Subject: Press-loading robot for small forges

We build automation for forging shops and sell it from a catalogue, mostly to works with two or three presses and no robot specialist. Their operators still carry hot billets from press to press by hand. We want to offer a four-axis swing-arm robot with tongs to do that, and expect to build 120 a year.

It should handle 8 kg billets with the wrist axis out to a radius of 1,800 mm. We need 180 degrees of swing each way, 300 mm of lift, 1,000 mm of straight reach and 270 degrees of wrist each way. The billets are round, 70 to 100 mm across, stand on end and arrive at about 1,200 C. They are gripped 1,050 to 1,250 mm above the floor. Within 90 mm of the billet's axis there is room only for fingers, no more than 30 mm high.

Between presses a quarter turn apart, with 700 mm of reach at each, it should move six billets a minute, and set each down within 1 mm of the same place.

The floor space is 1,200 x 700 mm, controls included, and the shops' trucks lift 600 kg. It may be anchored, and will stand inside a fence. Supply is single-phase 220 V, with 3 kW rated power, and air at 6 bar. Customers have tools of their own, so the wrist must end in an ISO 9409-1-50-4-M6 flange.

Scale and dust settle on everything. An emergency stop, or a loss of power or air, must drop neither the arm nor the billet.

We are a fabrication and machine shop. We have no foundry and no moulding tools, and our fitters build each machine by hand.

---

**What the forge asks of each axis**

The worst case is 8 kg at full reach with the tongs pointing outward. The billet then sits 317 mm beyond the wrist, about 2.1 m from the swing axis. My mass budget gives about 111 kg m2 about that axis and 650 N m of tilt. Both are estimates until a machine is weighed.

**A straight arm beside a column**

A jointed arm could cover the radius, but its elbow swings sideways as the hand enters a press. A level slide enters with one axis. It rides on a lift, and the lift stands on a swing.

A separate control cabinet would take more floor and trail cables across it. I make the cabinet the base: 960 x 580 mm, or 1,033 x 598 over feet and fittings. Its 40 mm base plate and 30 mm top plate put weight low, which the 600 kg limit allows. At full reach, 458 kg x 0.237 m to the line of the feet gives 109 kg m against about 66 kg m of tilt. It stands unanchored at rest, but an emergency stop needs the anchor holes in the feet.

**Getting 1,000 mm of reach without a long tail**

A single beam on the same carriage blocks would stick out about 1,250 mm behind the swing axis when drawn in. Two stages of 500 mm bring that to 1,010 mm.

A second motor would ride on the moving housing. Instead, an idler in the housing's backbone rolls between a rack on the carriage and one on the beam, so the beam travels twice as far as the housing. A 750 W motor, a 10:1 reducer and a 24 mm radius pinion give 2.39 x 10 / 0.024 x 0.9 = 896 N at the housing. That is half as much at the beam, at 1,500 mm/s.

Each stage has two size 20 rails and four blocks. The beam's main length is an 80 x 100 x 5 aluminium tube with 169 cm4 against sideways bending. The 40 x 80 slotted section has 23 cm4, so it serves only at the front, where a slim nose is wanted.

**Taking the play out by hand**

Three rack meshes at 0.04 mm each, with the reducer's 3 arcmin, add up to 0.2 mm at the wrist, where the play of pinion and reducer counts double, or +-0.1. Machining alone will not hold that across a built-up arm, so the fitters set each mesh. The drive rack shifts in its screw holes, an eccentric pin moves the idler by 0.5 mm either way, and a peel shim sets the beam's rack.

**Swing: a hollow joint with more than a full turn**

The cables must pass up the middle, so I buy a hollow cycloidal reducer. Its bearings take 1,760 N m of tilt. With an 88:24 gear pair the ratio is 119:1, and a 1 kW motor gives 3.18 x 119 x 0.8 = 303 N m at 150 deg/s.

At full reach that rated torque accelerates the arm at only 2.7 rad/s2. The 3 kW limit leaves no room for a larger motor, so fast swings are made with the arm drawn in.

A fixed stop would cost part of the 360 degrees. The turntable's lug therefore pushes a slider, which meets a shock absorber 1 degree past either end. An overrun brings 1/2 x 111 x 2.62^2 = 380 J; each absorber takes 500 J. A faulty drive that pushes on at its 700 N m peak adds 700 x 0.023 / 0.138 = 117 J, which is too close on an estimated inertia. A larger absorber or a faster cut of the drive has to be worked out before release.

**A lift that stays up**

A toothed belt could carry the arm directly, but a broken belt would drop it. I use a 25 x 10 ball screw, with a 1:1 belt only between motor and screw. The motor gives 1,800 N at 500 mm/s. I allow 120 kg on the screw, which needs 120 x 9.81 x 0.010 / 6.28 = 1.9 N m to hold. A 5 N m spring brake sits on the screw itself, so the belt does not matter.

Two size 30 rails, 190 mm apart, carry four blocks. The 650 N m puts about 650 / (2 x 0.135) = 2.4 kN sideways on each. The saddle's cheeks reach the arm through a 15 mm slot on each side of the column's face cover. Open slots would let scale on to rails and screw, so a strip brush behind the cover closes each one.

**Wrist and tongs in the heat**

Tongs and billet are 3.4 kg m out of balance. A full-speed swing asks 3.4 x 1.8 x 2.62^2 = 42 N m of the wrist, and the reach's quick stop about 87. A 200 W motor on a 100:1 strain-wave reducer gives 44 rated and 107 peak, and its brake holds 130. Both are hollow. A rotary union on top feeds air and water down the middle, so no hose winds up.

A flat air cylinder pushes a crosshead, whose slots at 35 degrees spread the tails of two fingers. Half of 1,170 N through slot and lever gives about 550 N a jaw before friction; I count on 480. In 120 degree vees that makes 1,110 N of contact force, so 8 kg at rest needs a friction coefficient of only 0.07. The serrations lie level to resist slipping down.

The fingers are 24 mm high, and the frame behind them starts 109 mm from the billet's axis. Screwed-on pads of hardened H13 take the wear; at the heat they reach, this hot-work steel lasts longer than a 420. I estimate 80 to 100 W coming up the fingers. A small water loop carries it to a cooler on the carriage, and a mica board shields the cylinder.

**Keeping hold when everything stops**

All four axes have spring brakes. The tongs' valve has pilot checks that trap the air when its coils lose power or the supply fails. Below 4 bar the controller starts no pick. At an emergency stop the drives brake first, the brakes close after 0.5 s, and power goes off at 0.6 s.

**Shapes for a shop without a foundry**

At 120 a year, plate, bar and sheet suit the work.

- Base and top plates are flame-cut; the top plate is then milled and bored for the reducer.
- The column is a welded S235 frame of 12 and 16 mm plate. Its foot and rail seats are machined after welding, so distortion is cut away.
- The arm's 20 mm aluminium plates are faced on both sides, because rails or blocks and racks need true seats.
- Racks are milled from bright bar; pinions and idler are turned and hobbed.
- The beam's slotted section, tube and sleeve are sawn from extrusions.
- Covers are laser-cut from 1.5 mm sheet and mostly bent; the ends of cabinet and arm are 2 mm.

Motors, reducers, rails, screw, bearings, absorbers, valve, union and switchgear are bought.

**Cables, building and service**

Cables hang in a free loop in the cabinet, which takes up the twist, and rise through a 48 mm bore. One chain follows the lift and another the reach.

The cabinet frame and electrics come first, then swing, column, lift and carriage. Backbone and beam are prepared on the bench; the backbone is bolted to the carriage, and the beam to the backbone's blocks. The arm's chains and covers go on next, then wrist and tongs, and last the cabinet's doors and panels. The gripper comes off by four screws from above once its covers are off and its hoses and lead unplugged, and each pad by two.

**Check against the brief**

- Payload 8 kg: met by calculation, with 650 N m of tilt on bearings for 1,760, 1,180 N on a lift of 1,800, and 87 N m on a wrist of 107 peak; grip on hot, scaled billets to be tested.
- Radius 1,800 mm: met, 1,801 at the wrist axis.
- Swing, lift and reach: met, +-180 degrees, 300 mm and 1,000 mm.
- Wrist +-270 degrees: missed with a billet gripped near its middle; met with empty tongs, whose frame passes only 1.5 mm under the nose. A billet standing more than 10 mm above the pads hits the nose when turned straight back, so it must be gripped near its top. A spacer above the tongs, with the wrist switch's target on it, must lower them until a billet gripped near its middle passes. For one 265 mm long, held up to 30 mm below its middle, that is at least 132 + 30 - 22 = 140 mm. The column must rise by as much, to keep the grip height and the lift above it. The load on the wrist's bearing, the column's frame and the longer cables and hoses have still to be worked out for that.
- Billets 70 to 100 mm: met; the vees take 57 to 131.
- Grip height: met, 1,019 to 1,319 mm.
- Finger space: met, 24 mm high, with 109 mm clear.
- Six a minute: four reach strokes at 1.1 s, two swings at 1.2 s, four 100 mm lifts at 0.32 s and two jaw strokes at 0.3 s make 8.7 s against 10. To be tested.
- Placing within 1 mm: not shown yet. Reach play is +-0.1 mm, but each arcminute at the swing is 0.6 mm at the billet. The play of swing gears and wrist and the arm's sway have to be added up; the swing reducer's lost motion is to be tested.
- Floor space: met, 1,033 x 598 mm before plugs and hoses.
- Mass under 600 kg: the budget is 450 kg, and the heavy plates may bring it to about 515. Met on either figure; to be weighed.
- Supply: 220 V met. 3 kW is still open: the motors total 2.95 kW and the 24 V loads 4.2 x 24 = 101 W, so all at their rating would pass it even before losses. The draw over a cycle has to be worked out and the drives limited to suit; the whole machine's draw is to be measured.
- Air at 6 bar: met; the grip is reckoned at 6 bar, and at 4 bar it needs a friction coefficient of 0.07 x 6 / 4 = 0.11.
- Tool flange: met. The bolt circle, dowel hole, 31.5 mm recess and 63 mm rim follow the standard. A centring ring left in the recess would keep out a customer's tool with a spigot, so it is glued into the tongs' plate and comes off with it. The pin pressed into the dowel hole stays, 7 mm proud, and has to be drawn for a tool that has its own pin or no hole for one. The hose tube ends on a lip in the flange's own bore, 1.5 mm above the recess. The tongs' hoses and lead come down through the recess, and have to be taken out for a tool that is closed in the middle.
- Nothing drops: met for the arm, missed for the billet. To be tested: how long the trapped air holds, and whether a long billet gripped near its top tilts in the 24 mm high pads during a quick stop. For 8 kg at 265 mm long the sum is against it: 8 x 26 x 0.11 = 23 N m, where the pads hold about 1,110 x 0.012 = 13. With the spacer it must be gripped within 30 mm of its middle, which leaves 8 x 26 x 0.03 = 6 N m, and a spring in the cylinder must keep the jaws shut once the air has leaked, its force still to be worked out. The model below has neither the spacer, the higher column nor the spring yet, and all three hold up its release.
- Scale and dust: scrapers, a labyrinth, a fan-pressurised cabinet and the brushes in the column's two slots help. To be tested.

Two more weak spots remain. The wrist motor runs above its rated speed beyond 180 deg/s; its torque there must be checked against the 42 N m of a full-speed swing, or the wrist kept to 180. The pads run uncooled, at an estimated 400 C, where even hot-work steel wears; how long they last is to be tested.

design.py (build123d, millimetres) builds the pieces and their assembly, and ends with product, the parts list, where each made piece names the folder of its shop programs. Its other words: bodies: what moves as one, the first standing still; joins: how the copies of a body hold; joints: a tree, each at 0 in the pose drawn; stops: copies that meet at the end of a range; loops: pins that close a linkage; couples: gears, screws, belts and cables; followers: pushed along until they touch; cables: drawn only; order: each copy with the way it comes from, and how far; show: about six seconds of the product at work; along: threaded on before the wire is fixed; pushed: stays until it is moved on; carries: the load of its use; yearly: how many are made in a year; spec: the ratings, loads, sizes and flows of such a product; drives: what moves each axis; tools: tool points with their payload; unit: two parts of one bought reducer or screw. Part 1 of 7:

FILE: design.py
"""Swing R +-180 deg, lift Z 300 mm, reach A 1,000 mm (housing 500, beam 500 more), wrist B +-270 deg, air tongs."""

import functools
import math
from collections import defaultdict, namedtuple
from contextlib import contextmanager

from build123d import *


def grid(xs, ys):
    return [(x, y) for x in xs for y in ys]


def both(*sizes):
    return [side * size for size in sizes for side in (-1, 1)]


def row(first, pitch, count):
    return [first + k * pitch for k in range(count)]


def polar(radius, angle, centre=(0, 0)):
    return centre[0] + radius * math.cos(math.radians(angle)), centre[1] + radius * math.sin(math.radians(angle))


def circle(diameter, count, start=0, centre=(0, 0)):
    return [polar(diameter / 2, start + 360 * k / count, centre) for k in range(count)]


def moved(points, dx, dy):
    return [(x + dx, y + dy) for x, y in points]


# ---------------------------------------------------------------- standards
PITCH = {3: 0.5, 4: 0.7, 5: 0.8, 6: 1, 8: 1.25, 10: 1.5, 12: 1.75, 20: 1.5, 24: 3, 33: 1.5}  # ISO 261
FINE = (20, 33)  # the other threads are coarse
CORE = {3: 2.5, 4: 3.3, 5: 4.2, 6: 5, 8: 6.8, 10: 8.5, 12: 10.2, 20: 18.5, 24: 21, 33: 31.5}
CLEAR = {3: 3.4, 4: 4.5, 5: 5.5, 6: 6.6, 8: 9, 10: 11, 12: 13.5}  # ISO 273, medium
SINK = {4: 8, 5: 10, 6: 11, 8: 15, 10: 18}  # DIN 974 counterbores, half a millimetre deeper than the head
DRILL_POINT = 140
SLIP = 0.03  # comes off a pilot or shaft
SWITCH_GAP = 2.5  # between a proximity switch and its target: half its range
SKIN, PANEL = 1.5, 2  # sheet of the covers, doors and far panel, and of the cabinet's end panels

# ---------------------------------------------------------------- axes, measured from the pose as drawn
SWING_POSE, WRIST_POSE = -10.5, -22
SWING_RANGE, WRIST_RANGE = 180, 270
LIFT_DOWN, LIFT_UP = 130, 170
STAGE = 250  # housing and beam each travel this far either way: 1,000 mm at the wrist
LIFT_BUFFERS_AT = (-LIFT_DOWN - 10, LIFT_UP + 14)  # the lift brakes from full speed in 7
OVERTRAVEL, ABSORBER_STROKE = 25, 22  # of each stage, past its stroke: first free, then on a shock absorber
JAM_NUT_T = 6  # each shock absorber is locked against the back of its holder
SWITCH_LAG = 2  # the limit switches trip so far past each stroke's end
JAW_OPEN, JAW_SHUT = 29.5, 10.5  # the cylinder's 40 mm stroke

# ---------------------------------------------------------------- cabinet: x and y from its middle, z from the floor
CAB_X, CAB_Y, CAB_R, CAB_SHIFT = 480, 290, 65, 165
BASE_Z, BASE_T, DECK_Z, DECK_T = 125, 40, 770, 30
WALL_Z0, WALL_Z1 = BASE_Z + BASE_T, DECK_Z - DECK_T
ANCHOR_AT = polar(46, 55)  # in each foot
POST_X, POST_Y, TUBE, TUBE_WALL = 401, 237, 60, 4  # the feet stand under the posts
SOLE_W, SOLE_T, SEAT_W, SEAT_T = 90, 10, 40, 12
POST_Z0, POST_Z1 = WALL_Z0 + SOLE_T, WALL_Z1 - SEAT_T
SOLE_X = POST_X + TUBE / 2 - SOLE_W / 2
SOLE_BOLTS = grid([-30], both(70, 215))
DECK_BOLT_X = (-344, *row(0, 172, 3))
BASE_WINDOW = (335, 235)
FLOOR_SCREWS = grid((-280, 0, 280), both(246))
BOSS_L = CAB_X - PANEL - POST_X - TUBE / 2
PANEL_SCREWS = grid(both(168), (195, 700))
FAR_SCREWS, FAR_BOSS_L, FAR_GAP = grid(both(390), (200, 450, 700)), CAB_Y - SKIN - POST_Y - TUBE / 2, 1.5
DOOR_X, SILL_H, DOOR_GAP, DOOR_DEPTH, RETURN = 402, 35, 3, 18, 22
DOOR_PLAY = 2  # each door rests on its lower bush, and has so much room under the upper one
DOOR_Z, DOOR_HALF = (WALL_Z0 + WALL_Z1 - DOOR_PLAY) / 2, (WALL_Z1 - WALL_Z0) / 2 - SILL_H - DOOR_GAP
PIVOT_X, PIVOT_IN, DOOR_SWING = 390, 10, 100
SILL_SCREWS = grid(both(110, 320), [13 - CAB_Y])
LOCK_X, LOCK_W, LOCK_H = 33, 20, 108
DOOR_POST_Y, DOOR_POST_W, DOOR_POST_T, DOOR_POST_SCREW = -267, 36, 5, (0, -247)
CAM_DEPTH = CAB_Y + DOOR_POST_Y + DOOR_POST_T + 0.2
CATCH_X, CATCH_Y, CATCH_SCREWS = 40, -256, grid(both(15), [0])
SINK_AT, SINK_W, SINK_H, SINK_T, FIN_PITCH = grid(both(115), [340]), 120, 190, 12, 12
SINK_SCREWS, RESISTOR_SCREWS = grid(both(49), (-86, 0, 86)), grid(both(6), both(72))
SINK_BOND = (SINK_SCREWS[-1][0], -50)
STUB_X, STUB_FLANGE, STUB_D, STUB_H = 336, 115, 52, 36
STUB_SCREWS, SOCKET_SCREWS = grid(both(48), both(48)), grid(both(19), both(19))
DECK_POCKET = 20
FAN_AT, OUTLET_AT, ISOLATOR_AT, STOP_AT, INLET_AT, AIR_AT = (-110, 330), (-110, 580), (130, 600), (40, 600), (130, 290), (50, 480)
AIR_STUB, AIR_THREAD, AIR_PITCH, AIR_THREAD_L, AIR_SWITCH_L = 16, 13.16, 1.337, 10, 36  # the regulator's G1/4 outlet, and the pressure switch on it
GATE_AT, PRESS_AT, PENDANT_AT = (55, 290), (0, 290), (130, 420)  # sockets
MODE_AT, RESET_AT, SELECTOR_AT, RELEASE_AT, SWITCH_DEPTH = (130, 525), (40, 655), (-80, 455), (-140, 455), 40
FAN_SCREWS, ISOLATOR_SCREWS, AIR_SCREWS = grid(both(52.5), both(52.5)), grid(both(26), both(26)), grid(both(27), [25])
STUD_AT = {"far panel": (340, 245), "door": (45, 0), "front panel": (0, 310), "rear panel": (20, 360)}  # earth studs
BOND_AT = {"base": (250, 252), "deck": (-10, 120), "column": (65, 450), "carriage": (256, 60), "beam": (-50, -20)}  # earth lugs

# the electrics on the backplate (x, z)
BACKPLATE_T = 6
BACK_Y = POST_Y - TUBE / 2 - BACKPLATE_T
BACK_SCREWS_Z = (280, 400, 510, 630)
UPPER_Z, LOWER_Z = 550, 320
DRIVE_X = {"swing": -60, "lift": 20, "reach": 100, "wrist": 180}
CONTROLLER_X, FILTER_X, BOARD_X, EARTH_AT = -260, 290, -200, (340, 470)
DRIVE_SCREWS, CONTROLLER_SCREWS, FILTER_SCREWS = grid([0], both(92)), grid(both(92), [0]), grid(both(36), [0])
GEAR_X = {"interface": -65, "fuses": -8, "supply": 50, "safety": 99, "second contactor": 150, "first contactor": 220, "breaker": 270, "earth": 322}
RAIL_X, RAIL_L, RAIL_SCREWS = 130, 450, grid((-200, 0, 200), [0])
BOARD_W, BOARD_H, BOARD_SCREWS, STANDOFF = 180, 100, grid((-85, 0, 85), both(45)), 14
BOARD_UP = STANDOFF - BACKPLATE_T
BOARD_TERMINALS = {"supply": 74.5, "safety": 59.5, "brake": 39.5, "column": 16.5, "carriage": -22, "release": -47, "drives": -67}
CONTROLLER_TERMINALS = {"sensors": -50, "outputs": -22}  # on the board's lower edge

# ---------------------------------------------------------------- swing: z from the top plate
RING_D, RING_H, RING_T, TABLE_D, TABLE_T, TABLE_Z = 480, 80, 3, 375, 20, 90
LUG_R, LUG_ANGLES, RING_SEAM = 224, row(0, 90, 4), 0.8
LUG_T = 8
RV_PILOT, RV_FLANGE, RV_OUTPUT, RV_RATIO = 182, 25, 160, 32.54  # size 50C
RV_BOLTS, RV_OUTPUT_BOLTS = circle(204, 8, 22.5), circle(130, 9)
RV_SEAT, RV_SEAL_Z = 1, -9  # the seat is faced so deep into the top plate
SWING_MODULE, SWING_PINION, SWING_WHEEL = 1.5, 24, 88
SWING_MOTOR = (0, -SWING_MODULE * (SWING_PINION + SWING_WHEEL) / 2)
CASE_D, CASE_H, CASE_FLOOR, CASE_PILOT, CASE_BOLTS = 270, 42, 19, 2, circle(250, 6)
CASE_Z = CASE_PILOT - DECK_T - CASE_H
CASE_SEAL_D, MOTOR_SEAL_D, GREASE_PORTS = 226, 75.5, grid(both(90), [0])
TABLE_SEAL_D, VENT_ROOM_D, VENT_ROOM_T, GREASE_VENT = 107.5, 98, 2, [polar(43, 45)]  # the top of the swing's grease room, and its outlet
TUBE_D, TUBE_BORE, TUBE_SEAT, TUBE_COLLAR, COLLAR_T = 55, 48, 56, 60, 3
RIM_R = 172
RIM_SCREWS, HOME_AT = circle(2 * RIM_R, 8, 22.5), 22.5
SWING_STOP, STOP_LUG_R, STOP_LUG_D, STOP_LUG_SEAT = SWING_RANGE + 1, 138, 26, 40
HORN_T, HORN_TOP, SLIDER_L, SLIDER_W, STOP_ROD_D, STOP_ROD_AT = 20, 62, 84, 30, 20, (172, 16)
DAMPER_Z, DAMPER_L, DAMPER_OUT, DAMPER_STROKE = 21, 83, 55, 23  # the swing's shock absorbers
HOLDER_X, HOLDER_T, HOLDER_R, HOLDER_SUNK, HOLDER_SCREWS = (98, 204), 30, 6, 5, grid((110, 192), [0])
CENTRE_BEARING, CENTRE_BEARING_Z = (65, 85, 10), 10

# ---------------------------------------------------------------- column: from the swing axis and the turntable's top
COL_X, COL_FACE, COL_TOP, HOOD_Y, HOOD_Z, SLIT_Z = 160, -92, 868, -116, 738, 779
COL_IN = COL_X - SKIN
FRAME_X = COL_IN - 0.75  # room for coats and weld shrinkage; the thin sides give so much at their screws
BACK_LINE = [(65, 0), (217, 541), (173, 842)]
CAP_LINE = [(143, COL_TOP), (-95, COL_TOP), (HOOD_Y, 843), (HOOD_Y, HOOD_Z)]
FACE_X, EDGE_X, SKIRT_H = 127, 142, 22  # a slot at each side of the dark face lets the carriage through
FRAME_T, HEAD_Z, RIB_X, RIB_T = 16, 755, 134, 12
FOOT_BOLTS, FOOT_DOWELS = grid(both(65, 120), [-60]) + grid(both(95), [36]), grid(both(143), [-42])
HEAD_SIDE_SCREWS, PLATE_SIDE_SCREWS = grid((-39, 131), [HEAD_Z + FRAME_T / 2]), grid([-FRAME_T / 2], (350, 727))
FACE_SCREW_X, SKIRT_SCREW_X = both(100), both(150)
BACK_SCREWS = ((0, 60), (0, 480), (1, 170))  # the run of the back, and how far up it
LAP, LAP_SCREWS, LAP_SCREW_X = 16, [(1, 249)], row(-120, 120, 3)  # of the belt cover over the back
LIFT_RAIL_X, LIFT_RAIL_Z, LIFT_BLOCK_Z, RAIL_SEAT, BLOCK_SEAT = both(95), 345, (-80, 55), 2, 1  # the lower blocks' end caps stay clear of the buffers
SCREW_Y, SCREW_LEAD, BEARING_Z, LIFT_MOTOR_Y = -45, 10, 749, 95
HOUSING_SCREWS, STEADY_SCREWS = circle(76, 4, 45), grid(both(28), [0])
BRAKE_Z, BRAKE_H, BRAKE_SCREWS, CAP_T = 788, 25, circle(76, 4), 12  # the lift's brake sits on the screw, under the pulley
MOTOR_PLATE_BOLTS, PULLEY_Z, PULLEY_TEETH, PULLEY_D = grid(both(72), both(28)), BRAKE_Z + BRAKE_H, 30, 46.6
RISER_X, RISER_W, RISER_EAR, BELT_SWITCH_AT = both(MOTOR_PLATE_BOLTS[-1][0]), 20, (-65, -55), (-48, 50)
NUT_SCREWS = grid(both(25.5), [0]) + circle(51, 4, 45)  # DIN 69051
BRACKET_T, BRACKET_SCREW_X = 25, both(34, 66)
BUFFER_D, BUFFER_L, LOW_BUFFERS, HIGH_BUFFERS = 35, 60, grid(both(92.5), [-69]), grid(both(66), [SCREW_Y])
BEACON_AT = (-63, 70)
HEAD_PORTS = grid(both(63), [20])  # for the leads of the beacon, and of brake and belt switch
HOOD_OUT, HOOD_Y0, HOOD_Y1, HOOD_Z0, HOOD_Z1 = 35, -67, 16, 104, 636
HOOD_SCREWS = grid((-55, 4), (HOOD_Z0 - 9, HOOD_Z1 + 9))
LIMIT_Y, LIMIT_Z, LIMIT_RAIL_T, LIMIT_RAIL_SCREWS = -64, (178, 579), 5, grid([-53], (130, 370, 610))
COL_HUB_AT, COL_PORT, LIMIT_PORTS = (-65, 450), (58, 495), grid([7], LIMIT_Z)
Chain = namedtuple("Chain", "name width height pitch radius links straight")  # the first links stay straight over the whole stroke
LIFT_CHAIN, LIFT_CHAIN_Y, LIFT_CHAIN_ENDS = Chain("lift chain", 56, 40, 48, 72, 11, 1), 8, (605, 568)
CHAIN_TAB, CHAIN_TAB_SCREW, CHAIN_SCREW_Y, CHAIN_GAP, CHAIN_PLAY = 28, 20, both(12), 3, 4
LIFT_CHAIN_SCREWS = grid([-FRAME_T / 2], (LIFT_CHAIN_ENDS[0] - CHAIN_TAB_SCREW, LIFT_CHAIN_ENDS[0] - CHAIN_TAB_SCREW - 14))

# ---------------------------------------------------------------- carriage and arm: from the backbone's middle, abreast of the swing axis
ARM_Y, ARM_Z = -160, 351
ARM_X0, ARM_X1, ARM_NEAR, ARM_HALF, PLATE_T = -541, 758, -160, 115, 20
BONE_Y, BONE_HALF = PLATE_T / 2, ARM_HALF - SKIN
Guide = namedtuple("Guide", "width rail height block length pitch holes screw thread span")
HG20 = Guide(20, 17.5, 30, 44, 77.5, 60, grid(both(18), both(16)), 5, 6, 1100)  # HIWIN HGR20 and HGH20CA
HG30 = Guide(28, 26, 45, 60, 97.4, 80, grid(both(20), both(20)), 8, 10, 620)  # HIWIN HGR30 and HGH30CA
GUIDE_Z, ARM_BLOCK_X, BEAM_BLOCK_X, ARM_RAIL_X, BEAM_RAIL_X = both(75), (-190, 210), (-115, 305), 15, 95
DATUM_X, DATUM_D, DATUM_DEPTH = (-480, 0, 480), 6, 8.5  # each lower rail lies against three pins, and the upper one is set from it
CARRIAGE_X0, CARRIAGE_X1, CARRIAGE_HALF, CARRIAGE_Y = -230, 425, 120, BONE_Y + HG20.height
CARRIAGE_BACK = CARRIAGE_Y + PLATE_T
SADDLE_X, SADDLE_HALF, SADDLE_Y = 145, 135, RAIL_SEAT - FRAME_T - HG30.height + BLOCK_SEAT - PLATE_T - ARM_Y
CHEEK_X, CHEEK_T, CHEEK_SCREW_Z, CHEEK_DOWEL_Z = both(135), 12, both(12, 108), 40
SLIDE_X0, SLIDE_T, SLIDE_HALF = -155, 16, 97
MODULE, PINION_TEETH, IDLER_TEETH, RACK_TEETH, RACK = 2, 24, 22, 97, 20
# Each tooth of the reach is so much thinner: 0.04 a mesh, and 0.2 in all at the wrist with the reducer's 3 arcmin, which is +-0.1. The meshes are set on the built arm, before its cover goes on:
# the drive rack in its screw holes, two screws at a time through the ports either side of the pinion; the idler against the carriage's rack by its eccentric pin;
# and the beam's rack by a slotted shim, which slides out when the screws are slackened through the spar.
REACH_BACKLASH, SWING_BACKLASH, SHIM_T = 0.02, 0.05, 0.5
RACK_L, RACK_SCREW_X = RACK_TEETH * math.pi * MODULE, row(-250, 100, 6)
PINION_AT, IDLER_X, IDLER_Z, IDLER_W, PLANET_RATIO = (250, -7), 140, 40, 18, 10
IDLER_THROW, IDLER_JOURNALS, IDLER_PIN_Z, IDLER_LOCK_Z = 0.5, (10, 14), 13, 20
DRIVE_RACK_Z, DRIVE_RACK_HOLE = PINION_AT[1] - MODULE * PINION_TEETH / 2 - RACK + MODULE, 7.5
PLANET_SCREWS, PLANET_L = circle(70, 4, 45), 90
STOP_L, STOP_W, STOP_H, STOP_SCREWS, ABSORBER_UP, ABSORBER_L = 40, 56, 29, grid(both(12), both(20)), 15, 88
STRIKER_X, STRIKER_L, STRIKER_H, STRIKER_SCREWS = (-106, 354), 28, 19, grid([0], both(12))
REACH_SWITCH_X, CAM_L, CAM_SCREWS = (168, 332), 50, grid(both(15), [0])
COOLER_AT, COOLER_SCREWS, COOLER_PORTS = (395, -68), grid([-34], both(36)), (115, 135)
BULKHEAD_T, BULKHEAD_SCREW_Z = 10, both(25, 55)
END_SCREWS = [(-126, 100), (-53, 100), (-126, -100), (-34, -100)]
BONE_END_SCREWS, ARM_COVER_SCREW_X = grid([0], both(98)), (-480, -260, -40, 175, 440, 700)
SPARE_PORT_AT, SPARE_PORT_SCREWS = (-33, 90), grid(both(7), both(9))
GREASE_X, GREASE_Z, GUN_PORT_D = 405, both(20, 58), 18  # a nipple for each of the beam's blocks in the slide plate's rear edge, reached with the arm drawn in
STRIP_X0, STRIP_X1, STRIP_Y, STRIP_W, SHELF_T = -315, 445, 5, 40, 8
BOX_X0, BOX_X1, BOX_Y0, BOX_Y1, BOX_TOP, BOX_R, DUCT_Y1, DUCT_TOP = 190, 300, -152, -54, 232, 35, 135, 194
SHELF_TOP = CARRIAGE_HALF + SHELF_T
SHELF_SCREW_X, TAB_SCREW_X = (215, 275), (-92, -42, 8)
BOX_SCREW_Y, DUCT_SCREW_Y = (-70,), (-35, 110)
VALVE_AT, VALVE_L, VALVE_SCREWS, BLEED_BUTTONS = (274, -100), 92, grid(both(14), [0]), grid(both(18), [16])
ARM_HUB_AT, HUB_L, HUB_SCREWS = (210, 96), 56, grid([0], both(33))
REACH_CHAIN, REACH_CHAIN_Y, REACH_CHAIN_END = Chain("reach chain", 47, 36, 45, 55, 25, 8), -116, -150
FLAG_SCREWS, CHAIN_BRACKET_SCREWS, CHAIN_BRACKET_T, PEDESTAL_T = grid([-204], both(30)), grid([380], (72, 104)), 5, 4

# ---------------------------------------------------------------- beam and wrist: from the wrist axis, under the wrist plate; the axis itself, spar, packers and sleeve from the backbone's middle
WRIST_X, BEAM_Y, BEAM_W, BEAM_H, BEAM_L = -1283, -91, 40, 80, 450
SPAR_X0, SPAR_X1, SPAR_W, SPAR_H, SPAR_WALL = -845, 385, 80, 100, 5  # the box tube inside the sleeve
NOSE_X0, NOSE_END_T, NOSE_TONGUE, NOSE_X1, NOSE_T, NOSE_BORE = 180, 15, 22, 380, 16, 28
BEAM_X0, NOSE_HALF = NOSE_X0 + NOSE_END_T + NOSE_TONGUE, BEAM_W / 2 + NOSE_T
NUT_BAR_L, NUT_BAR_HOLES, SLOT_Z, SLOT_LIP = 100, both(40), both(20), 4.3
NOSE_SCREW_X, PACKER_X, SPAR_SCREW_X = row(205, 80, 3), (-785, -675), (-85, 330)
SLEEVE_X0, SLEEVE_X1, SLEEVE_W, SLEEVE_H, SLEEVE_WALL = -862, -170, 120, 136, 2
WRIST_PLATE_T, COVER_X0, COVER_X1, COVER_Y, COVER_TOP, COVER_R = 18, -58, 84, 52, 190, 28
COVER_SCREWS = {"-Y": grid((-31, 57), [8]), "+Y": grid((-31, 20), [8])}
TANK_T, TANK_Y, TANK_Z, TANK_HALF, LID_T, GASKET_GAP = 22, 50, 66, 60, 4, 1.2
TANK_SCREWS, TANK_PORTS = grid(both(42), both(38)), [(-28, -41), (38, 24)]
PUMP_AT, PUMP_SCREWS, GUARD_SCREWS = (60, -8), grid([0], both(24)), grid((245, 325), [-42])
WRIST_HOME_AT, WAVE_SCREWS, WAVE_RATIO, WAVE_H = 11, circle(83, 6), 100, 40
WAVE_HUB_D, WAVE_HUB_SCREW_Z = 30, 7.5
UNION_D, UNION_H, UNION_FACE, UNION_SCREWS, UNION_PORT_Z = 36, 69, 19, circle(47, 4, 45), row(30, 8.5, 5)
CUP_D, CUP_FLOOR, CUP_H, BARB_R, BARB_ANGLES = 28, 3.5, 25, 6, row(45, 90, 4)
FLANGE_D, FLANGE_T, FLANGE_PILOT = 63, 17, 31.5  # ISO 9409-1-50-4-M6
FLANGE_BOLTS, FLANGE_DOWEL = circle(50, 4, 45), [(0, 25)]
OUTPUT_SCREWS = [polar(25, angle) for angle in (0, 67.5, 112.5, 180, 247.5, 292.5)]
SENSOR_SCREWS, SENSOR_FOOT_SCREWS, SENSOR_BRACKET_T, SENSOR_UP = both(5.5), grid([14], both(5.5)), 3, 42

# ---------------------------------------------------------------- tongs: from the wrist axis and their plate's top
TONG_X0, TONG_X1, TONG_TAIL, TONG_Y, TONG_TAIL_Y, TONG_T = -143, 30, 55, 55, 30, 18
TONG_COVER_SCREW_X, TONG_COVER_SCREW_Z, CHEEK_SCREWS = both(55), -8, grid((-127, -87), both(15))
CYLINDER_X0, CYLINDER_X1, CYLINDER_Z, CYLINDER_H, CYLINDER_SCREW_Y = -58, 36, -39.5, 39, both(35)
CYLINDER_W, CYLINDER_PORTS, REED_SOCKET = 86, grid((CYLINDER_X0 + 10, CYLINDER_X1 - 10), [-9]), (0, -50)  # behind the near cover
INSULATOR_T, MOUNT_T = 2, 8
FINGER_PIVOT, FINGER_TAIL, FINGER_H, FINGER_Z = (-190, 22), (70, 20), 24, -45.2
FORK_Z0, FORK_Z1, FORK_Y = FINGER_Z - FINGER_H / 2 - 0.2, FINGER_Z + FINGER_H / 2 + 0.2, 36
TAIL_AT = (FINGER_PIVOT[0] + FINGER_TAIL[0], FINGER_PIVOT[1] + FINGER_TAIL[1])
TAIL_FORK_X, TAIL_FORK_W, PIN_SEAT, ROLLER_D = 13, 11, 7.96, 14  # the rollers' 8 mm pins are pressed in
CROSS_T, CROSS_X0, CROSS_X1, SLOT_ANGLE, SLOT_RUN = 10, -39, 21.5, 35, (-34, 11.5)  # from the rollers as drawn
KEEL_X0, KEEL_W, KEEL_Z = -18, 14, -26.5
PAD_ROOT, PAD_ANGLE, PAD_FLANK, PAD_R, PAD_X = (-125, 22), 120, 39, 8, (-177, -76)  # from the finger's pivot
TOOTH_PITCH, TOOTH_DEPTH, TOOTH_ANGLE = 4, 2, 60
CONE_WASHER_T = 0.35  # along the screw
BLOCK_X, BLOCK_T, BLOCK_Y, BLOCK_H, BLOCK_PORT_Z, BLOCK_SCREW_Y, OUTLET_Y = -69, 14, 50, 50, (21, 41), both(22), 44
U_TUBE_D, U_TUBE_R, U_TUBE_X, U_TUBE_END = 6, 9, -107, (-84, -33)

ORANGE, PALE, DARK = "#d2691e paint", "#d4d4d2 paint", "#3f4040 paint"
S235, DC01, ALU, C45 = "mild steel S235", "steel DC01", "aluminium 6061-T6", "steel C45"


# ================================================================ sketches and features
def outline(corners):
    """A face through (x, y) corners; a third number rounds that corner."""
    points, ends, edges = [Vector(*c[:2]) for c in corners], [], []
    for k, corner in enumerate(corners):
        here, radius = points[k], corner[2] if len(corner) > 2 else 0
        a, b = (points[k - 1] - here).normalized(), (points[(k + 1) % len(points)] - here).normalized()
        half = math.acos(max(-1, min(1, a.dot(b)))) / 2
        back = radius / math.tan(half)
        ends.append((here + a * back, here + (a + b).normalized() * radius * (1 / math.sin(half) - 1) if radius else None, here + b * back))
    for (start, middle, end), following in zip(ends, ends[1:] + ends[:1]):
        if middle is not None:
            edges.append(Edge.make_three_point_arc(start, middle, end))
        if (following[0] - end).length > 1e-6:
            edges.append(Edge.make_line(end, following[0]))
    return Face(Wire(edges))


def rect(x0, x1, y0, y1, r=0):
    return outline([(x0, y0, r), (x1, y0, r), (x1, y1, r), (x0, y1, r)])


def centred(w, h, r=0, at=(0, 0)):
    return rect(at[0] - w / 2, at[0] + w / 2, at[1] - h / 2, at[1] + h / 2, r)


def disc(d, at=(0, 0)):
    return Face(Wire.make_circle(d / 2, Plane((*at, 0))))


def hexagon(across):
    return outline(circle(across / math.cos(math.radians(30)), 6))


def slot(a, b, w):
    along = (Vector(*b) - Vector(*a)).normalized() * (w / 2)
    side = Vector(-along.Y, along.X)
    return outline([(p.X, p.Y, w / 2) for p in (Vector(*a) - along - side, Vector(*b) + along - side, Vector(*b) + along + side, Vector(*a) - along + side)])


def beside(line, gap):
    """The line shifted to its left."""
    points = [Vector(*p[:2]) for p in line]
    lefts = [Vector(a.Y - b.Y, b.X - a.X).normalized() for a, b in zip(points, points[1:])]
    return [tuple(p + (a + b) * (gap / (1 + a.dot(b))))[:2] for p, a, b in zip(points, lefts[:1] + lefts, lefts + lefts[-1:])]


def bent(line, t):
    """Section of a bent sheet, which lies to the left of the line. The inside radius is t, or a corner's third number."""
    right, left = [line[0][:2]], [(other := beside(line, t))[0]]
    for a, b, c, inner in zip(line, line[1:], line[2:], other[1:]):
        radius, turns_left = b[2] if len(b) > 2 else t, (b[0] - a[0]) * (c[1] - b[1]) > (b[1] - a[1]) * (c[0] - b[0])
        right.append((*b[:2], radius + t * turns_left))
        left.append((*inner, radius + t * (not turns_left)))
    return outline(right + [line[-1][:2], other[-1]] + left[::-1])


def gear(module, teeth, backlash):
    """Involute teeth of 20 deg; the first points along +x."""
    pitch, angle = module * teeth / 2, math.radians(20)
    base, tip, root = pitch * math.cos(angle), pitch + module, pitch - 1.25 * module
    involute = lambda a: math.tan(a) - a
    half = lambda r: math.degrees((math.pi * module / 2 - backlash) / (2 * pitch) + involute(angle) - involute(math.acos(min(1, base / r))))
    start = max(base, root + 0.3 * module)
    radii, foot, edges = [start + (tip - start) * k / 4 for k in range(5)], half(start) + math.degrees(0.12 * module / root), []
    for middle in row(0, 360 / teeth, teeth):
        for side in (-1, 1):
            edges.append(Edge.make_line(polar(root, middle + side * foot), polar(start, middle + side * half(start))))
            edges.append(Edge.make_spline([Vector(*polar(r, middle + side * half(r))) for r in radii]))
        edges.append(Edge.make_three_point_arc(*(polar(tip, middle + k * half(tip)) for k in (-1, 0, 1))))
        edges.append(Edge.make_three_point_arc(*(polar(root, middle + a) for a in (foot, 180 / teeth, 360 / teeth - foot))))
    return Face(Wire.combine(edges)[0])


def pad(axis, start, end, *sketches, mode=Mode.ADD):
    """Extrudes sketches along an axis; they are drawn in the other two, in the order x, y, z."""
    plane = {"X": Plane.YZ.offset(start), "Y": Plane.XZ.offset(-start), "Z": Plane.XY.offset(start)}[axis]
    extrude([plane * sketch for sketch in sketches], end - start, dir=[float(a == axis) for a in "XYZ"], mode=mode)


def pocket(axis, start, end, *sketches):
    pad(axis, start, end, *sketches, mode=Mode.SUBTRACT)


def turned(profile, mode=Mode.ADD):
    """Revolves a profile of (diameter, z) about z."""
    revolve(Plane.XZ * outline([(d / 2, z) for d, z in profile]), Axis.Z, mode=mode)


def sleeve(outer, bore, z0, z1):
    turned([(bore, z0), (outer, z0), (outer, z1), (bore, z1)])


def on(face, at, points):
    """Places on the face that looks along `face` ("+Z", "-Y", ...), with their z pointing out of the metal."""
    axis = "XYZ".index(face[1])
    out = [(face[0] == "+") * 2 - 1 if k == axis else 0 for k in range(3)]
    return [Plane((*p[:axis], at, *p[axis:]), (0, 1, 0) if axis == 0 else (1, 0, 0), out).location for p in points]


Bore = namedtuple("Bore", "kind d depth blind sink lead", defaults=(False, None, 0))


def section_of(hole):
    """A hole's (diameter, z), from its mouth down to the drill's point."""
    d, depth, mouth = hole.d, hole.depth, []
    if hole.kind == "groove":
        return [(d + side * hole.sink[0], z) for side, z in ((1, 0), (1, -depth), (-1, -depth), (-1, 0))]
    if hole.sink:
        mouth = [(hole.sink[0], 0), (hole.sink[0], -hole.sink[1]), (d, -hole.sink[1])]
    mouth = mouth or ([(d + 2 * hole.lead, 0), (d, -hole.lead)] if hole.lead else [(d, 0)])
    end = [(0, -depth)]
    if hole.blind:
        core, more = {"tap": (CORE.get(d), 3 * PITCH.get(d, 0)), "ream": (d - 0.2, 1)}.get(hole.kind, (d, 0))
        end = [(core, -depth), (core, -depth - more)] * bool(more) + [(0, -depth - more - core / 2 / math.tan(math.radians(DRILL_POINT / 2)))]
    return [(0, 0), *mouth, (d, -depth), *end]


def cut_holes(spots, hole):
    tool = Solid.revolve(Plane.XZ * outline([(d / 2, z) for d, z in section_of(hole)]), 360, Axis.Z)
    with Locations(*spots):
        add(tool, mode=Mode.SUBTRACT)


def drill(spots, d, depth, blind=False):
    cut_holes(spots, Bore("drill", d, depth, blind))


def clear(spots, m, depth):
    drill(spots, CLEAR[m], depth)


def counterbore(spots, m, depth, sunk=None):
    cut_holes(spots, Bore("drill", CLEAR[m], depth, sink=(SINK[m], sunk or m + 0.5)))


def tap(spots, m, depth, blind=False):
    cut_holes(spots, Bore("tap", m, depth, blind))


def ream(spots, d, depth, blind=False):
    cut_holes(spots, Bore("ream", d, depth, blind, lead=0.4))


def bore(spots, d, depth, lead=0.5):
    cut_holes(spots, Bore("bore", d, depth, lead=lead))


def threads(spots, m, depth, male=False, pitch=None):
    """The threads of a part."""
    return [{"male": male, "d": m, "pitch": pitch or PITCH[m], "from": tuple(s.position), "to": tuple((s * Pos(0, 0, -depth)).position)} for s in spots]


PIECES = {}


def piece(**entry):
    def listed(make):
        make = functools.cache(make)
        make.title = make.__name__[5:].replace("_", " ").capitalize()
        PIECES[make.title] = entry if "bought" in entry else {"folder": make.__name__[5:], **entry}
        return make

    return listed


def made(material, finish, **more):
    return piece(material=material, finish=finish, **more)


def bought(name, finish, grams=None, **more):
    return piece(bought=name, finish=finish, **({"grams": grams} if grams else {}), **more)


# ================================================================ cabinet
def cabinet_plan():
    return centred(2 * CAB_X, 2 * CAB_Y, CAB_R)


FOOT_HOLES = on("-Z", 0, grid(both(POST_X), both(POST_Y)))


@made(S235, PALE, threads=threads(FOOT_HOLES, 24, BASE_T))
def make_base_plate():
    with BuildPart() as part:
        pad("Z", 0, BASE_T, cabinet_plan())
        pocket("Z", 0, BASE_T, centred(2 * BASE_WINDOW[0], 2 * BASE_WINDOW[1], 40))
        tap(FOOT_HOLES, 24, BASE_T)
        tap(on("-Z", 0, FLOOR_SCREWS), 5, 10, blind=True)
        tap(on("+Z", BASE_T, [(side * (SOLE_X + x), y) for side in (-1, 1) for x, y in SOLE_BOLTS]), 10, 18, blind=True)
        tap(on("+Z", BASE_T, SILL_SCREWS + [p for x in both(CATCH_X) for p in moved(CATCH_SCREWS, x, CATCH_Y)] + [BOND_AT["base"]]), 4, 10, blind=True)
        tap(on("+Z", BASE_T, [DOOR_POST_SCREW]), 5, 10, blind=True)
    return part.part


@made(S235, PALE)
def make_top_plate():
    axis = [(-CAB_SHIFT, 0)]
    with BuildPart() as part:
        pad("Z", -DECK_T, 0, cabinet_plan())
        pocket("Z", -DECK_T, DECK_POCKET - DECK_T, rect(20, 445, -205, 205, 30))
        bore(on("+Z", 0, axis), RV_PILOT, DECK_T, lead=RV_SEAT + 1)
        bore(on("+Z", 0, axis), 226, RV_SEAT, lead=0)
        bore(on("-Z", -DECK_T, axis), CASE_D, CASE_PILOT)
        counterbore(on("+Z", 0, grid(DECK_BOLT_X, both(POST_Y))), 10, DECK_T)
        tap(on("+Z", -RV_SEAT, moved(RV_BOLTS, *axis[0])), 10, 18, blind=True)
        tap(on("-Z", CASE_PILOT - DECK_T, moved(CASE_BOLTS, *axis[0])), 8, 15, blind=True)
        tap(on("+Z", 0, [polar(LUG_R, angle, axis[0]) for angle in LUG_ANGLES]), 6, DECK_T)
        tap(on("-Z", -DECK_T, SILL_SCREWS + [BOND_AT["deck"]]), 4, 10, blind=True)
        stop = Pos(-CAB_SHIFT, 0) * END_STOP
        pocket("Z", -HOLDER_SUNK, 0, *(stop * Pos(0, y) * holder_plan(0.1) for y in both(HOLDER_Y)))  # their walls take the blow
        tap([stop * Pos(0, y) * s for y in both(HOLDER_Y) for s in on("+Z", -HOLDER_SUNK, HOLDER_SCREWS)], 10, 16, blind=True)
        drill([stop * Pos(*SWING_LIMIT_PORT)], 10, DECK_T)
        tap(on("+Z", 0, moved(STUB_SCREWS, STUB_X, 0)), 4, DECK_T - DECK_POCKET)
        tap([Pos(-CAB_SHIFT, 0) * seat * s for seat in (SWING_SENSOR, SWING_LIMIT) for s in on("+Z", 0, SENSOR_FOOT_SCREWS)], 3, 7, blind=True)
        drill([Pos(-CAB_SHIFT, 0) * SWING_SENSOR * Pos(-32, 0)], 10, DECK_T)
    return part.part


def frame_tube(length):
    pad("Z", -length / 2, length / 2, centred(TUBE, TUBE, 2 * TUBE_WALL))
    pocket("Z", -length / 2, length / 2, centred(TUBE - 2 * TUBE_WALL, TUBE - 2 * TUBE_WALL, TUBE_WALL))


@made(S235, PALE)
def make_frame_post():
    with BuildPart() as part:
        frame_tube(POST_Z1 - POST_Z0)
        tap(on("-Y", -TUBE / 2, grid([0], [z - (POST_Z0 + POST_Z1) / 2 for z in BACK_SCREWS_Z])), 4, TUBE_WALL)
    return part.part


def frame_rail(length, tapped=()):
    with BuildPart() as part:
        frame_tube(length)
        drill(on("-Y", -TUBE / 2, [(0, 0)]), 5, TUBE_WALL)  # vent
        for spot in tapped:
            tap(on("-Y", -TUBE / 2, [spot]), 5, TUBE_WALL)
    return part.part


@made(S235, PALE)
def make_long_rail():
    return frame_rail(2 * POST_X - TUBE, [(POST_Y + DOOR_POST_SCREW[1], 0)])


@made(S235, PALE)
def make_cross_rail():
    return frame_rail(2 * POST_Y - TUBE)


@made(S235, PALE)
def make_sole_bar():
    with BuildPart() as part:
        pad("Z", 0, SOLE_T, centred(SOLE_W, 2 * POST_Y + TUBE))
        clear(on("+Z", SOLE_T, SOLE_BOLTS), 10, SOLE_T)
    return part.part


@made(S235, PALE)
def make_seat_bar():
    with BuildPart() as part:
        pad("Z", 0, SEAT_T, centred(2 * POST_X + TUBE, SEAT_W))
        tap(on("+Z", SEAT_T, grid(DECK_BOLT_X, [0])), 10, SEAT_T)
    return part.part


@made(S235, PALE)
def make_panel_boss():
    with BuildPart() as part:
        pad("Z", -BOSS_L, 0, disc(20))
        tap(on("+Z", 0, [(0, 0)]), 8, 18, blind=True)
    return part.part


@made(S235, PALE)
def make_far_boss():
    with BuildPart() as part:
        pad("Z", -FAR_BOSS_L, 0, disc(20))
        tap(on("+Z", 0, [(0, 0)]), 8, FAR_BOSS_L)
    return part.part


def end_wall(side):
    """A panel that wraps one end of the cabinet."""
    line = [(DOOR_X, -CAB_Y), (CAB_X, -CAB_Y, CAB_R - PANEL), (CAB_X, CAB_Y, CAB_R - PANEL), (DOOR_X, CAB_Y)]
    pad("Z", WALL_Z0 + 0.5, WALL_Z1 - 0.5, bent([(side * p[0], side * p[1], *p[2:]) for p in line], PANEL))
    clear(on("+X" if side > 0 else "-X", side * CAB_X, PANEL_SCREWS), 8, PANEL)


@made(DC01, ORANGE)
def make_front_panel():
    with BuildPart() as part:
        end_wall(-1)
        pocket("X", -CAB_X, PANEL - CAB_X, *(centred(66, 164, 4, at) for at in SINK_AT))  # for the braking resistors
        pocket("X", -CAB_X, PANEL - CAB_X, *(centred(12, 36, 3, (y + SINK_BOND[0], z - SINK_BOND[1] - 11)) for y, z in SINK_AT))  # for the sinks' earth lugs
        clear(on("-X", -CAB_X, [p for at in SINK_AT for p in moved(SINK_SCREWS, *at)]), 4, PANEL)
    return part.part


@made(DC01, ORANGE)
def make_rear_panel():
    with BuildPart() as part:
        end_wall(1)
        round_units = (STOP_AT, INLET_AT, GATE_AT, PRESS_AT, PENDANT_AT, MODE_AT, RESET_AT, SELECTOR_AT, RELEASE_AT)
        for at, d in ((FAN_AT, 114), (OUTLET_AT, 114), (ISOLATOR_AT, 46), (AIR_AT, 16), *((at, 32) for at in round_units)):
            drill(on("+X", CAB_X, [at]), d, PANEL)
        clear(on("+X", CAB_X, moved(FAN_SCREWS, *FAN_AT) + moved(FAN_SCREWS, *OUTLET_AT)), 4, PANEL)
        sockets = [p for at in round_units for p in moved(SOCKET_SCREWS, *at)]
        clear(on("+X", CAB_X, sockets + moved(ISOLATOR_SCREWS, *ISOLATOR_AT) + moved(AIR_SCREWS, *AIR_AT)), 4, PANEL)
    return part.part


def channel(height):
    """A length of the cabinet's long side, with a flange turned in at top and bottom."""
    pad("X", 0.3 - DOOR_X, DOOR_X - 0.3, bent([(RETURN, height), (0, height), (0, 0), (RETURN, 0)], SKIN))


@made(DC01, ORANGE)
def make_far_panel():  # screwed to the posts from outside, clear of base and top plate
    with BuildPart() as part:
        channel(WALL_Z1 - WALL_Z0 - 2 * FAR_GAP)
        clear(on("-Y", 0, moved(FAR_SCREWS, 0, -WALL_Z0 - FAR_GAP)), 8, SKIN)
    return part.part


@made(DC01, ORANGE)
def make_door_sill():
    with BuildPart() as part:
        channel(SILL_H)
        clear(on("-Z", 0, moved(SILL_SCREWS, 0, CAB_Y)), 4, SKIN)
        drill(on("+Z", SILL_H, moved(SILL_SCREWS, 0, CAB_Y)), 8, SKIN)  # screws and driver pass here
        drill(on("+Z", SILL_H, grid(both(PIVOT_X), [PIVOT_IN])), 6, SKIN)
    return part.part


@made(DC01, ORANGE)
def make_door():
    x0, x1, y0, y1, bend = PIVOT_X - DOOR_X + DOOR_GAP, PIVOT_X - DOOR_GAP / 2, -PIVOT_IN, DOOR_DEPTH - PIVOT_IN, 2 * SKIN + 0.3
    with BuildPart() as part:
        pad("Z", bend - DOOR_HALF, DOOR_HALF - bend, bent([(x0, y1), (x0, y0), (x1, y0), (x1, y1)], SKIN))
        pad("X", x0 + bend, x1 - bend, bent([(y1, DOOR_HALF), (y0, DOOR_HALF), (y0, -DOOR_HALF), (y1, -DOOR_HALF)], SKIN))
        pocket("Y", y0, y0 + SKIN, centred(LOCK_W - 3.8, LOCK_H - 5.8, 1, (PIVOT_X - LOCK_X, 0)))
        drill(on("+Z", DOOR_HALF, [(0, 0)]) + on("-Z", -DOOR_HALF, [(0, 0)]), 6.4, SKIN)
    return part.part


@made(S235, PALE)
def make_door_post():  # stands behind the doors' meeting edges; the locks' cams turn in behind it
    top, toe = POST_Z1 - TUBE, DOOR_POST_SCREW[1] + 10
    with BuildPart() as part:
        pad("X", -DOOR_POST_W / 2, DOOR_POST_W / 2, bent([(toe, top), (DOOR_POST_Y, top), (DOOR_POST_Y, WALL_Z0), (toe, WALL_Z0)], DOOR_POST_T))
        clear(on("-Z", WALL_Z0, [DOOR_POST_SCREW]) + on("+Z", top, [DOOR_POST_SCREW]), 5, DOOR_POST_T)
    return part.part


@made("galvanised steel DX51D", "zinc steel")
def make_floor_sheet():
    with BuildPart() as part:
        pad("Z", -1, 0, centred(2 * BASE_WINDOW[0] + 20, 2 * BASE_WINDOW[1] + 40, 20))
        clear(on("+Z", 0, FLOOR_SCREWS), 5, 1)
    return part.part


def sink_section():
    grooves = [p for x in row(3 * FIN_PITCH, -FIN_PITCH, 7) for p in ((x + 3.5, SINK_T, 0.5), (x + 3.5, 6, 1.5), (x - 3.5, 6, 1.5), (x - 3.5, SINK_T, 0.5))]
    return [(-SINK_W / 2, 0, 0.5), (SINK_W / 2, 0, 0.5), (SINK_W / 2, SINK_T, 1), *grooves, (-SINK_W / 2, SINK_T, 1)]

@made("aluminium 6063-T6", "aluminium")
def make_heat_sink():
    with BuildPart() as part:
        pad("Y", -SINK_H / 2, SINK_H / 2, outline(sink_section()))
        counterbore(on("+Z", SINK_T, SINK_SCREWS), 4, SINK_T)
        tap(on("-Z", 0, RESISTOR_SCREWS), 3, 5.5, blind=True)
        tap(on("-Z", 0, [SINK_BOND]), 4, 8, blind=True)
    return part.part


@made(S235, DARK)
def make_stub_flange():
    with BuildPart() as part:
        pad("Z", 0, 3, centred(STUB_FLANGE, STUB_FLANGE, 3))
        drill(on("+Z", 3, [(0, 0)]), STUB_D - 8, 3)
        clear(on("+Z", 3, STUB_SCREWS), 4, 3)
    return part.part


@made(S235, DARK)
def make_stub_tube():  # a spare cable entry, shut by the top plate; the arm sweeps over it
    with BuildPart() as part:
        sleeve(STUB_D, STUB_D - 8, 0, STUB_H)
    return part.part


BACKPLATE_SCREWS = [p for x in DRIVE_X.values() for p in moved(DRIVE_SCREWS, x, UPPER_Z)] + moved(CONTROLLER_SCREWS, CONTROLLER_X, UPPER_Z)
BACKPLATE_SCREWS += moved(FILTER_SCREWS, FILTER_X, UPPER_Z) + moved(RAIL_SCREWS, RAIL_X, LOWER_Z)


@made("aluminium 5052-H32", "aluminium")
def make_backplate():
    with BuildPart() as part:
        pad("Z", -BACKPLATE_T, 0, rect(-POST_X - 18, POST_X + 18, BACK_SCREWS_Z[0] - 25, BACK_SCREWS_Z[-1] + 28, 5))
        clear(on("+Z", 0, grid(both(POST_X), BACK_SCREWS_Z)), 4, BACKPLATE_T)
        tap(on("+Z", 0, BACKPLATE_SCREWS + [EARTH_AT]), 4, BACKPLATE_T)
        drill(on("+Z", 0, moved(BOARD_SCREWS, BOARD_X, LOWER_Z)), 4.2, BACKPLATE_T)
    return part.part


@made("FR4", "green plastic")
def make_relay_board():  # switches brakes, valve, pump and beacon, and gathers the sensors
    with BuildPart() as part:
        pad("Z", 0, 1.6, centred(BOARD_W, BOARD_H))
        drill(on("+Z", 1.6, BOARD_SCREWS), 3.2, 1.6)
    return part.part


# ---------------------------------------------------------------- bought for the cabinet
FOOT = "levelling foot M24, 124 base with rubber pad and anchor hole"


@bought(FOOT, "black paint", 900)
def make_foot():
    with BuildPart() as part:
        turned([(0, 0), (122, 0), (124, 2), (124, 21), (58, 44), (54, 47), (24, 47), (24, 30), (0, 30)])
        cut_holes(on("+Z", 47, [ANCHOR_AT]), Bore("drill", CLEAR[12], 47, sink=(22, 25)))  # an M12 floor anchor takes an emergency stop at full reach
    return part.part


@bought(FOOT, "zinc steel", 580, threads=threads(on("+Z", WALL_Z0 - 3, [(0, 0)]), 24, 90, male=True))
def make_foot_stud():
    with BuildPart() as part:
        turned([(0, 30), (24, 30), (24, WALL_Z0 - 5), (20, WALL_Z0 - 3), (0, WALL_Z0 - 3)])
        pad("Z", 47, 67, hexagon(36))
    return part.part


@bought("flanged nylon bush 4 x 6", "black plastic", 1, material="PA6")
def make_door_bush():
    flange = DOOR_GAP - DOOR_PLAY / 2 - 0.1
    with BuildPart() as part:
        turned([(4.1, -4), (6, -4), (6, 0), (10, 0), (10, flange), (4.1, flange)])
    return part.part


@bought("pivot screw M5 with a 4 mm pin", "zinc steel", 4, threads=threads(on("+Z", 0, [(0, 0)]), 5, 3.4, male=True))
def make_door_pivot():
    with BuildPart() as part:
        turned([(0, -11), (3.2, -11), (4, -10.5), (4, -3.4), (5, -3.4), (5, 0), (8.5, 0), (8.5, 4), (0, 4)])
        pocket("Z", 1.5, 4, hexagon(3))
    return part.part


DOOR_LOCK, CAM_SCREW = "snap-in flush cabinet lock 20 x 108, with key, quarter turn and detent", on("-Z", -CAM_DEPTH - 3, [(0, 0)])


@bought(DOOR_LOCK, "black plastic", 40, material="PA6-GF30")
def make_door_lock():
    with BuildPart() as part:
        pad("Z", 0, 1.5, centred(LOCK_W, LOCK_H, 1))
        pad("Z", -13, 0, centred(LOCK_W - 4, LOCK_H - 6, 1))
        pad("Y", -30, 30, outline([(-8.6, -SKIN), (-8, -6), (8, -6), (8.6, -SKIN)]))
        pocket("Z", -11.5, 1.5, *(centred(LOCK_W - 7, 38, 2, (0, y)) for y in both(29)))
        pocket("Z", -13, 1.5, disc(10.1))
        pocket("Z", -8.1, -3.9, disc(14) & rect(-1, 7, -1, 7))  # the barrel's lug turns here
    return part.part


@bought(DOOR_LOCK, "black paint", 18, threads=threads(CAM_SCREW, 4, 10))
def make_lock_barrel():
    with BuildPart() as part:
        pad("Z", -CAM_DEPTH, 1.5, disc(10))
        pad("Z", -CAM_DEPTH - 3, -CAM_DEPTH, centred(6, 6))
        pad("Z", -8, -4, rect(0, 6.7, -1, 1))
        pocket("Z", -3, 1.5, centred(1.5, 6))
        tap(CAM_SCREW, 4, 10)
    return part.part


@bought(DOOR_LOCK, "zinc steel", 12)
def make_lock_cam():
    with BuildPart() as part:
        pad("Z", -CAM_DEPTH - 3, -CAM_DEPTH, rect(-8, LOCK_X - 5, -8, 8, 5))
        pocket("Z", -CAM_DEPTH - 3, -CAM_DEPTH, centred(6.05, 6.05))
    return part.part


@bought("magnetic door catch, 40 N", "black plastic", 35)
def make_door_catch():
    nose = SKIN - CAB_Y - CATCH_Y
    with BuildPart() as part:
        pad("Z", 0, 4, centred(42, 16, 3))
        pad("X", -9, 9, outline([(-8, 4), (8, 4), (8, 60), (nose, 60), (nose, 44), (-8, 44)]))
        clear(on("+Z", 4, CATCH_SCREWS), 4, 4)
    return part.part


@bought("braking resistor 40 ohm 150 W, aluminium clad", "aluminium", 330)
def make_braking_resistor():
    with BuildPart() as part:
        pad("Z", 0, 1.5, centred(60, 158, 2))
        pad("Z", 1.5, 22, centred(60, 130))
        clear(on("+Z", 1.5, RESISTOR_SCREWS), 3, 1.5)
    return part.part


def socket(pins):
    """A round keyed socket with a square flange; its mouth is at +z."""
    with BuildPart() as part:
        pad("Z", 0, 3, centred(48, 48, 4))
        turned([(0, -26), (24, -26), (30, -18), (30, 0), (28, 3), (28, 20), (24, 20), (24, 8), (0, 8)])
        pad("Z", 8, 20, rect(10, 12.5, -1, 1))
        pad("Z", 8, 16, *(disc(min(2, 24 / pins), at) for at in circle(15, pins, 20)))
        clear(on("+Z", 3, SOCKET_SCREWS), 4, 3)
    return part.part


@bought("mains inlet 250 V 25 A, 2 poles and earth", "dark grey plastic", 90)
def make_mains_inlet():
    return socket(3)


@bought("signal socket 24 V, 16 poles", "dark grey plastic", 80)
def make_signal_socket():  # one each for the fence, the presses and the pendant
    return socket(16)


@bought("emergency stop button, 2 break contacts, 24 V", "red plastic", 90)
def make_stop_button():
    with BuildPart() as part:
        pad("Z", 0, 3, centred(48, 48, 4))
        turned([(0, -45), (30, -45), (30, 0), (24, 3), (24, 18), (40, 20), (40, 28), (28, 33), (0, 34)])
        clear(on("+Z", 3, SOCKET_SCREWS), 4, 3)
    return part.part


def panel_switch(keyed):
    with BuildPart() as part:
        pad("Z", 0, 3, centred(48, 48, 4))
        turned([(0, -SWITCH_DEPTH), (30, -SWITCH_DEPTH), (30, 10), (28, 12), (23, 12), (23, 10), (0, 10)])
        if keyed:
            pocket("Z", 2, 10, centred(2, 9))
        clear(on("+Z", 3, SOCKET_SCREWS), 4, 3)
    return part.part


@bought("key switch, automatic or teach, 2 make and 2 break contacts, 24 V", "black plastic", 80)
def make_mode_switch():
    return panel_switch(True)


@bought("key selector switch, off and four ways, 2 poles, 24 V 2 A", "black plastic", 80)
def make_brake_selector():
    return panel_switch(True)


@bought("shrouded push button, 1 make contact, 24 V 2 A", "blue plastic", 55)
def make_push_button():  # one resets the safety relay; the other opens the chosen brake while it is held
    return panel_switch(False)


@bought("main isolator switch 250 V 32 A, 2 poles, lockable", "yellow plastic", 210)
def make_isolator():
    with BuildPart() as part:
        pad("Z", 0, 3, centred(64, 64, 5))
        turned([(0, -55), (44, -55), (44, 0), (50, 3), (50, 12), (0, 12)])
        pad("Z", 12, 30, centred(12, 48, 4))
        clear(on("+Z", 3, ISOLATOR_SCREWS), 4, 3)
    return part.part


AIR_OUTLET = on("-Z", -AIR_STUB, [(0, 0)])


@bought("air service unit G1/4: lockable shut-off and exhaust valve, and filter regulator set to 6 bar", "aluminium", 380, threads=threads(AIR_OUTLET, AIR_THREAD, AIR_THREAD_L, male=True, pitch=AIR_PITCH))
def make_air_regulator():
    with BuildPart() as part:
        pad("Z", 0, 3, rect(-33, 33, -12, 32, 3))
        pad("Z", 3, 45, centred(40, 36, 3))
        pad("Y", -85, 50, disc(32, (0, 25)))
        turned([(0, -AIR_STUB), (AIR_THREAD, -AIR_STUB), (AIR_THREAD, AIR_THREAD_L - AIR_STUB), (14, AIR_THREAD_L - AIR_STUB), (14, 0), (0, 0)])
        pad("X", 20, 52, centred(32, 32, 3, (0, 25)))
        pad("Z", 41, 47, disc(28, (36, 0)))
        pad("Z", 47, 61, centred(30, 8, 2, (36, 0)))
        drill(on("+Y", 4, [(44, 54)]), 7, 8)  # for a padlock
        drill(on("+X", 52, [(0, 25)]), 13.2, 11)  # G1/4 inlet
        clear(on("+Z", 3, AIR_SCREWS), 4, 3)
    return part.part


@bought("in-line pressure switch G1/4 to a 6 mm hose, 0 to 10 bar, set to 4 bar, PNP, 24 V 20 mA", "black plastic", 45, threads=threads(on("+Z", 0, [(0, 0)]), AIR_THREAD, AIR_THREAD_L - 1, pitch=AIR_PITCH))
def make_pressure_switch():  # seals on the outlet's end; below its setting the tongs pick up no billet
    mouth, hose = 1 - AIR_THREAD_L, AIR_SWITCH_L - 15
    with BuildPart() as part:
        pad("Z", mouth, 4, hexagon(19))
        pad("Z", 4, AIR_SWITCH_L, disc(24))
        turned([(0, mouth), (AIR_THREAD, mouth), (AIR_THREAD, 0), (4, 0), (4, hose), (6, hose), (6, AIR_SWITCH_L), (0, AIR_SWITCH_L)], Mode.SUBTRACT)
    return part.part


@bought("fan 120 x 38, 24 V 5 W, with finger guard", "black plastic", 260, threads=threads(on("+Z", 0, FAN_SCREWS), 4, 10))
def make_fan():
    with BuildPart() as part:
        pad("Z", -38, 0, centred(120, 120, 6))
        pocket("Z", -38, 0, disc(114))
        pad("Z", -34, 0, disc(44), centred(116, 4), centred(4, 116))
        for d in (62, 80, 98):
            sleeve(d + 3, d - 3, -2, 0)
        tap(on("+Z", 0, FAN_SCREWS), 4, 10)
    return part.part


@bought("louvred filter 150 x 150 with G3 mat, IP54", "grey plastic", 120, material="ABS")
def make_air_filter():  # the fan blows in through one, so clean air leaks out at the doors; the mat is left off
    with BuildPart() as part:
        pad("Z", 0, 20, centred(150, 150, 6))
        pocket("Z", 0, 16, disc(114))
        pocket("Z", 16, 20, *(centred(84, 6, at=(0, y)) for y in row(-36, 9, 9)))
        counterbore(on("+Z", 20, FAN_SCREWS), 4, 20, sunk=14)
    return part.part


def cased_unit(w, h, depth, screws, ribs=0):
    """A unit that stands on the backplate by two lugs, with a terminal block on its face."""
    with BuildPart() as part:
        pad("Z", 0, 2, slot(*screws, 14))
        pad("Z", 0, depth - 10, centred(w, h, 3))
        pad("Z", depth - 10, depth, centred(w - 24, h - 30, 2))
        if ribs:
            pocket("Y", -h / 2, h / 2, *(rect(w / 2 - 9, w / 2, z, z + 6) for z in row(12, 12, ribs)))
        clear(on("+Z", 2, screws), 4, 2)
    return part.part


@bought("AC servo drive 220 V 1 kW, 6 A rated, 18 A peak, own control supply, quick-stop and speed-limit inputs, brake and alarm outputs, dynamic brake, safe torque off", "dark grey plastic", 1500)
def make_servo_drive():
    return cased_unit(60, 166, 170, DRIVE_SCREWS, 8)


@bought("AC servo drive 220 V 200 W, 1.6 A rated, 5.8 A peak, own control supply, quick-stop and speed-limit inputs, brake and alarm outputs, dynamic brake, safe torque off", "dark grey plastic", 900)
def make_wrist_drive():
    return cased_unit(44, 166, 170, DRIVE_SCREWS, 8)


@bought("four-axis EtherCAT motion controller 24 V 12 W, 24 inputs, 16 outputs", "grey plastic", 750)
def make_motion_controller():
    return cased_unit(166, 120, 55, CONTROLLER_SCREWS)


@bought("mains filter 250 V 20 A", "zinc steel", 420)
def make_mains_filter():
    return cased_unit(54, 120, 55, FILTER_SCREWS)


@bought("top-hat rail 35 x 7.5", "zinc steel", 110)
def make_mounting_rail():  # EN 60715
    half = [(13.5, 0), (13.5, 6.5), (17.5, 6.5), (17.5, 7.5), (12.5, 7.5), (12.5, 1)]
    with BuildPart() as part:
        pad("X", -RAIL_L / 2, RAIL_L / 2, outline(half + [(-y, z) for y, z in half[::-1]]))
        clear(on("+Z", 1, RAIL_SCREWS), 4, 1)
    return part.part


def rail_unit(w, depth, h=90):
    """Switchgear that snaps on to the 35 mm rail."""
    half = [(17.6, 7.5), (17.6, 6.45), (16.9, 6.45), (17.6, 3), (19.2, 3), (19.2, 7.5), (h / 2, 7.5), (h / 2, depth - 16), (h / 4, depth - 16), (h / 4, depth)]
    with BuildPart() as part:
        pad("X", -w / 2, w / 2, outline(half + [(-y, z) for y, z in half[::-1]]))
    return part.part


@bought("power supply 220 V to 24 V 5 A, 120 W", "aluminium", 600)
def make_power_supply():
    return rail_unit(40, 115)


@bought("configurable safety relay 24 V, 20 inputs, mode selection, monitored reset, six safe outputs of 2.5 A with their own delays", "yellow plastic", 320)
def make_safety_relay():
    return rail_unit(45, 115)


@bought("fuse terminals 250 V, five ways: three of 10 A, two of 4 A", "grey plastic", 200)
def make_branch_fuses():
    return rail_unit(60, 70)


@bought("interface relays 24 V, six volt-free contacts", "grey plastic", 200)
def make_interface_relays():
    return rail_unit(38, 90)


@bought("contactor 25 A, coil 24 V 5 W", "grey plastic", 480)
def make_contactor():
    return rail_unit(45, 95)


@bought("circuit breaker C20, 2 poles, 250 V", "white plastic", 240)
def make_breaker():
    return rail_unit(36, 80)


@bought("earth terminal block, 20 ways", "green plastic", 210)
def make_earth_terminals():
    return rail_unit(62, 60)
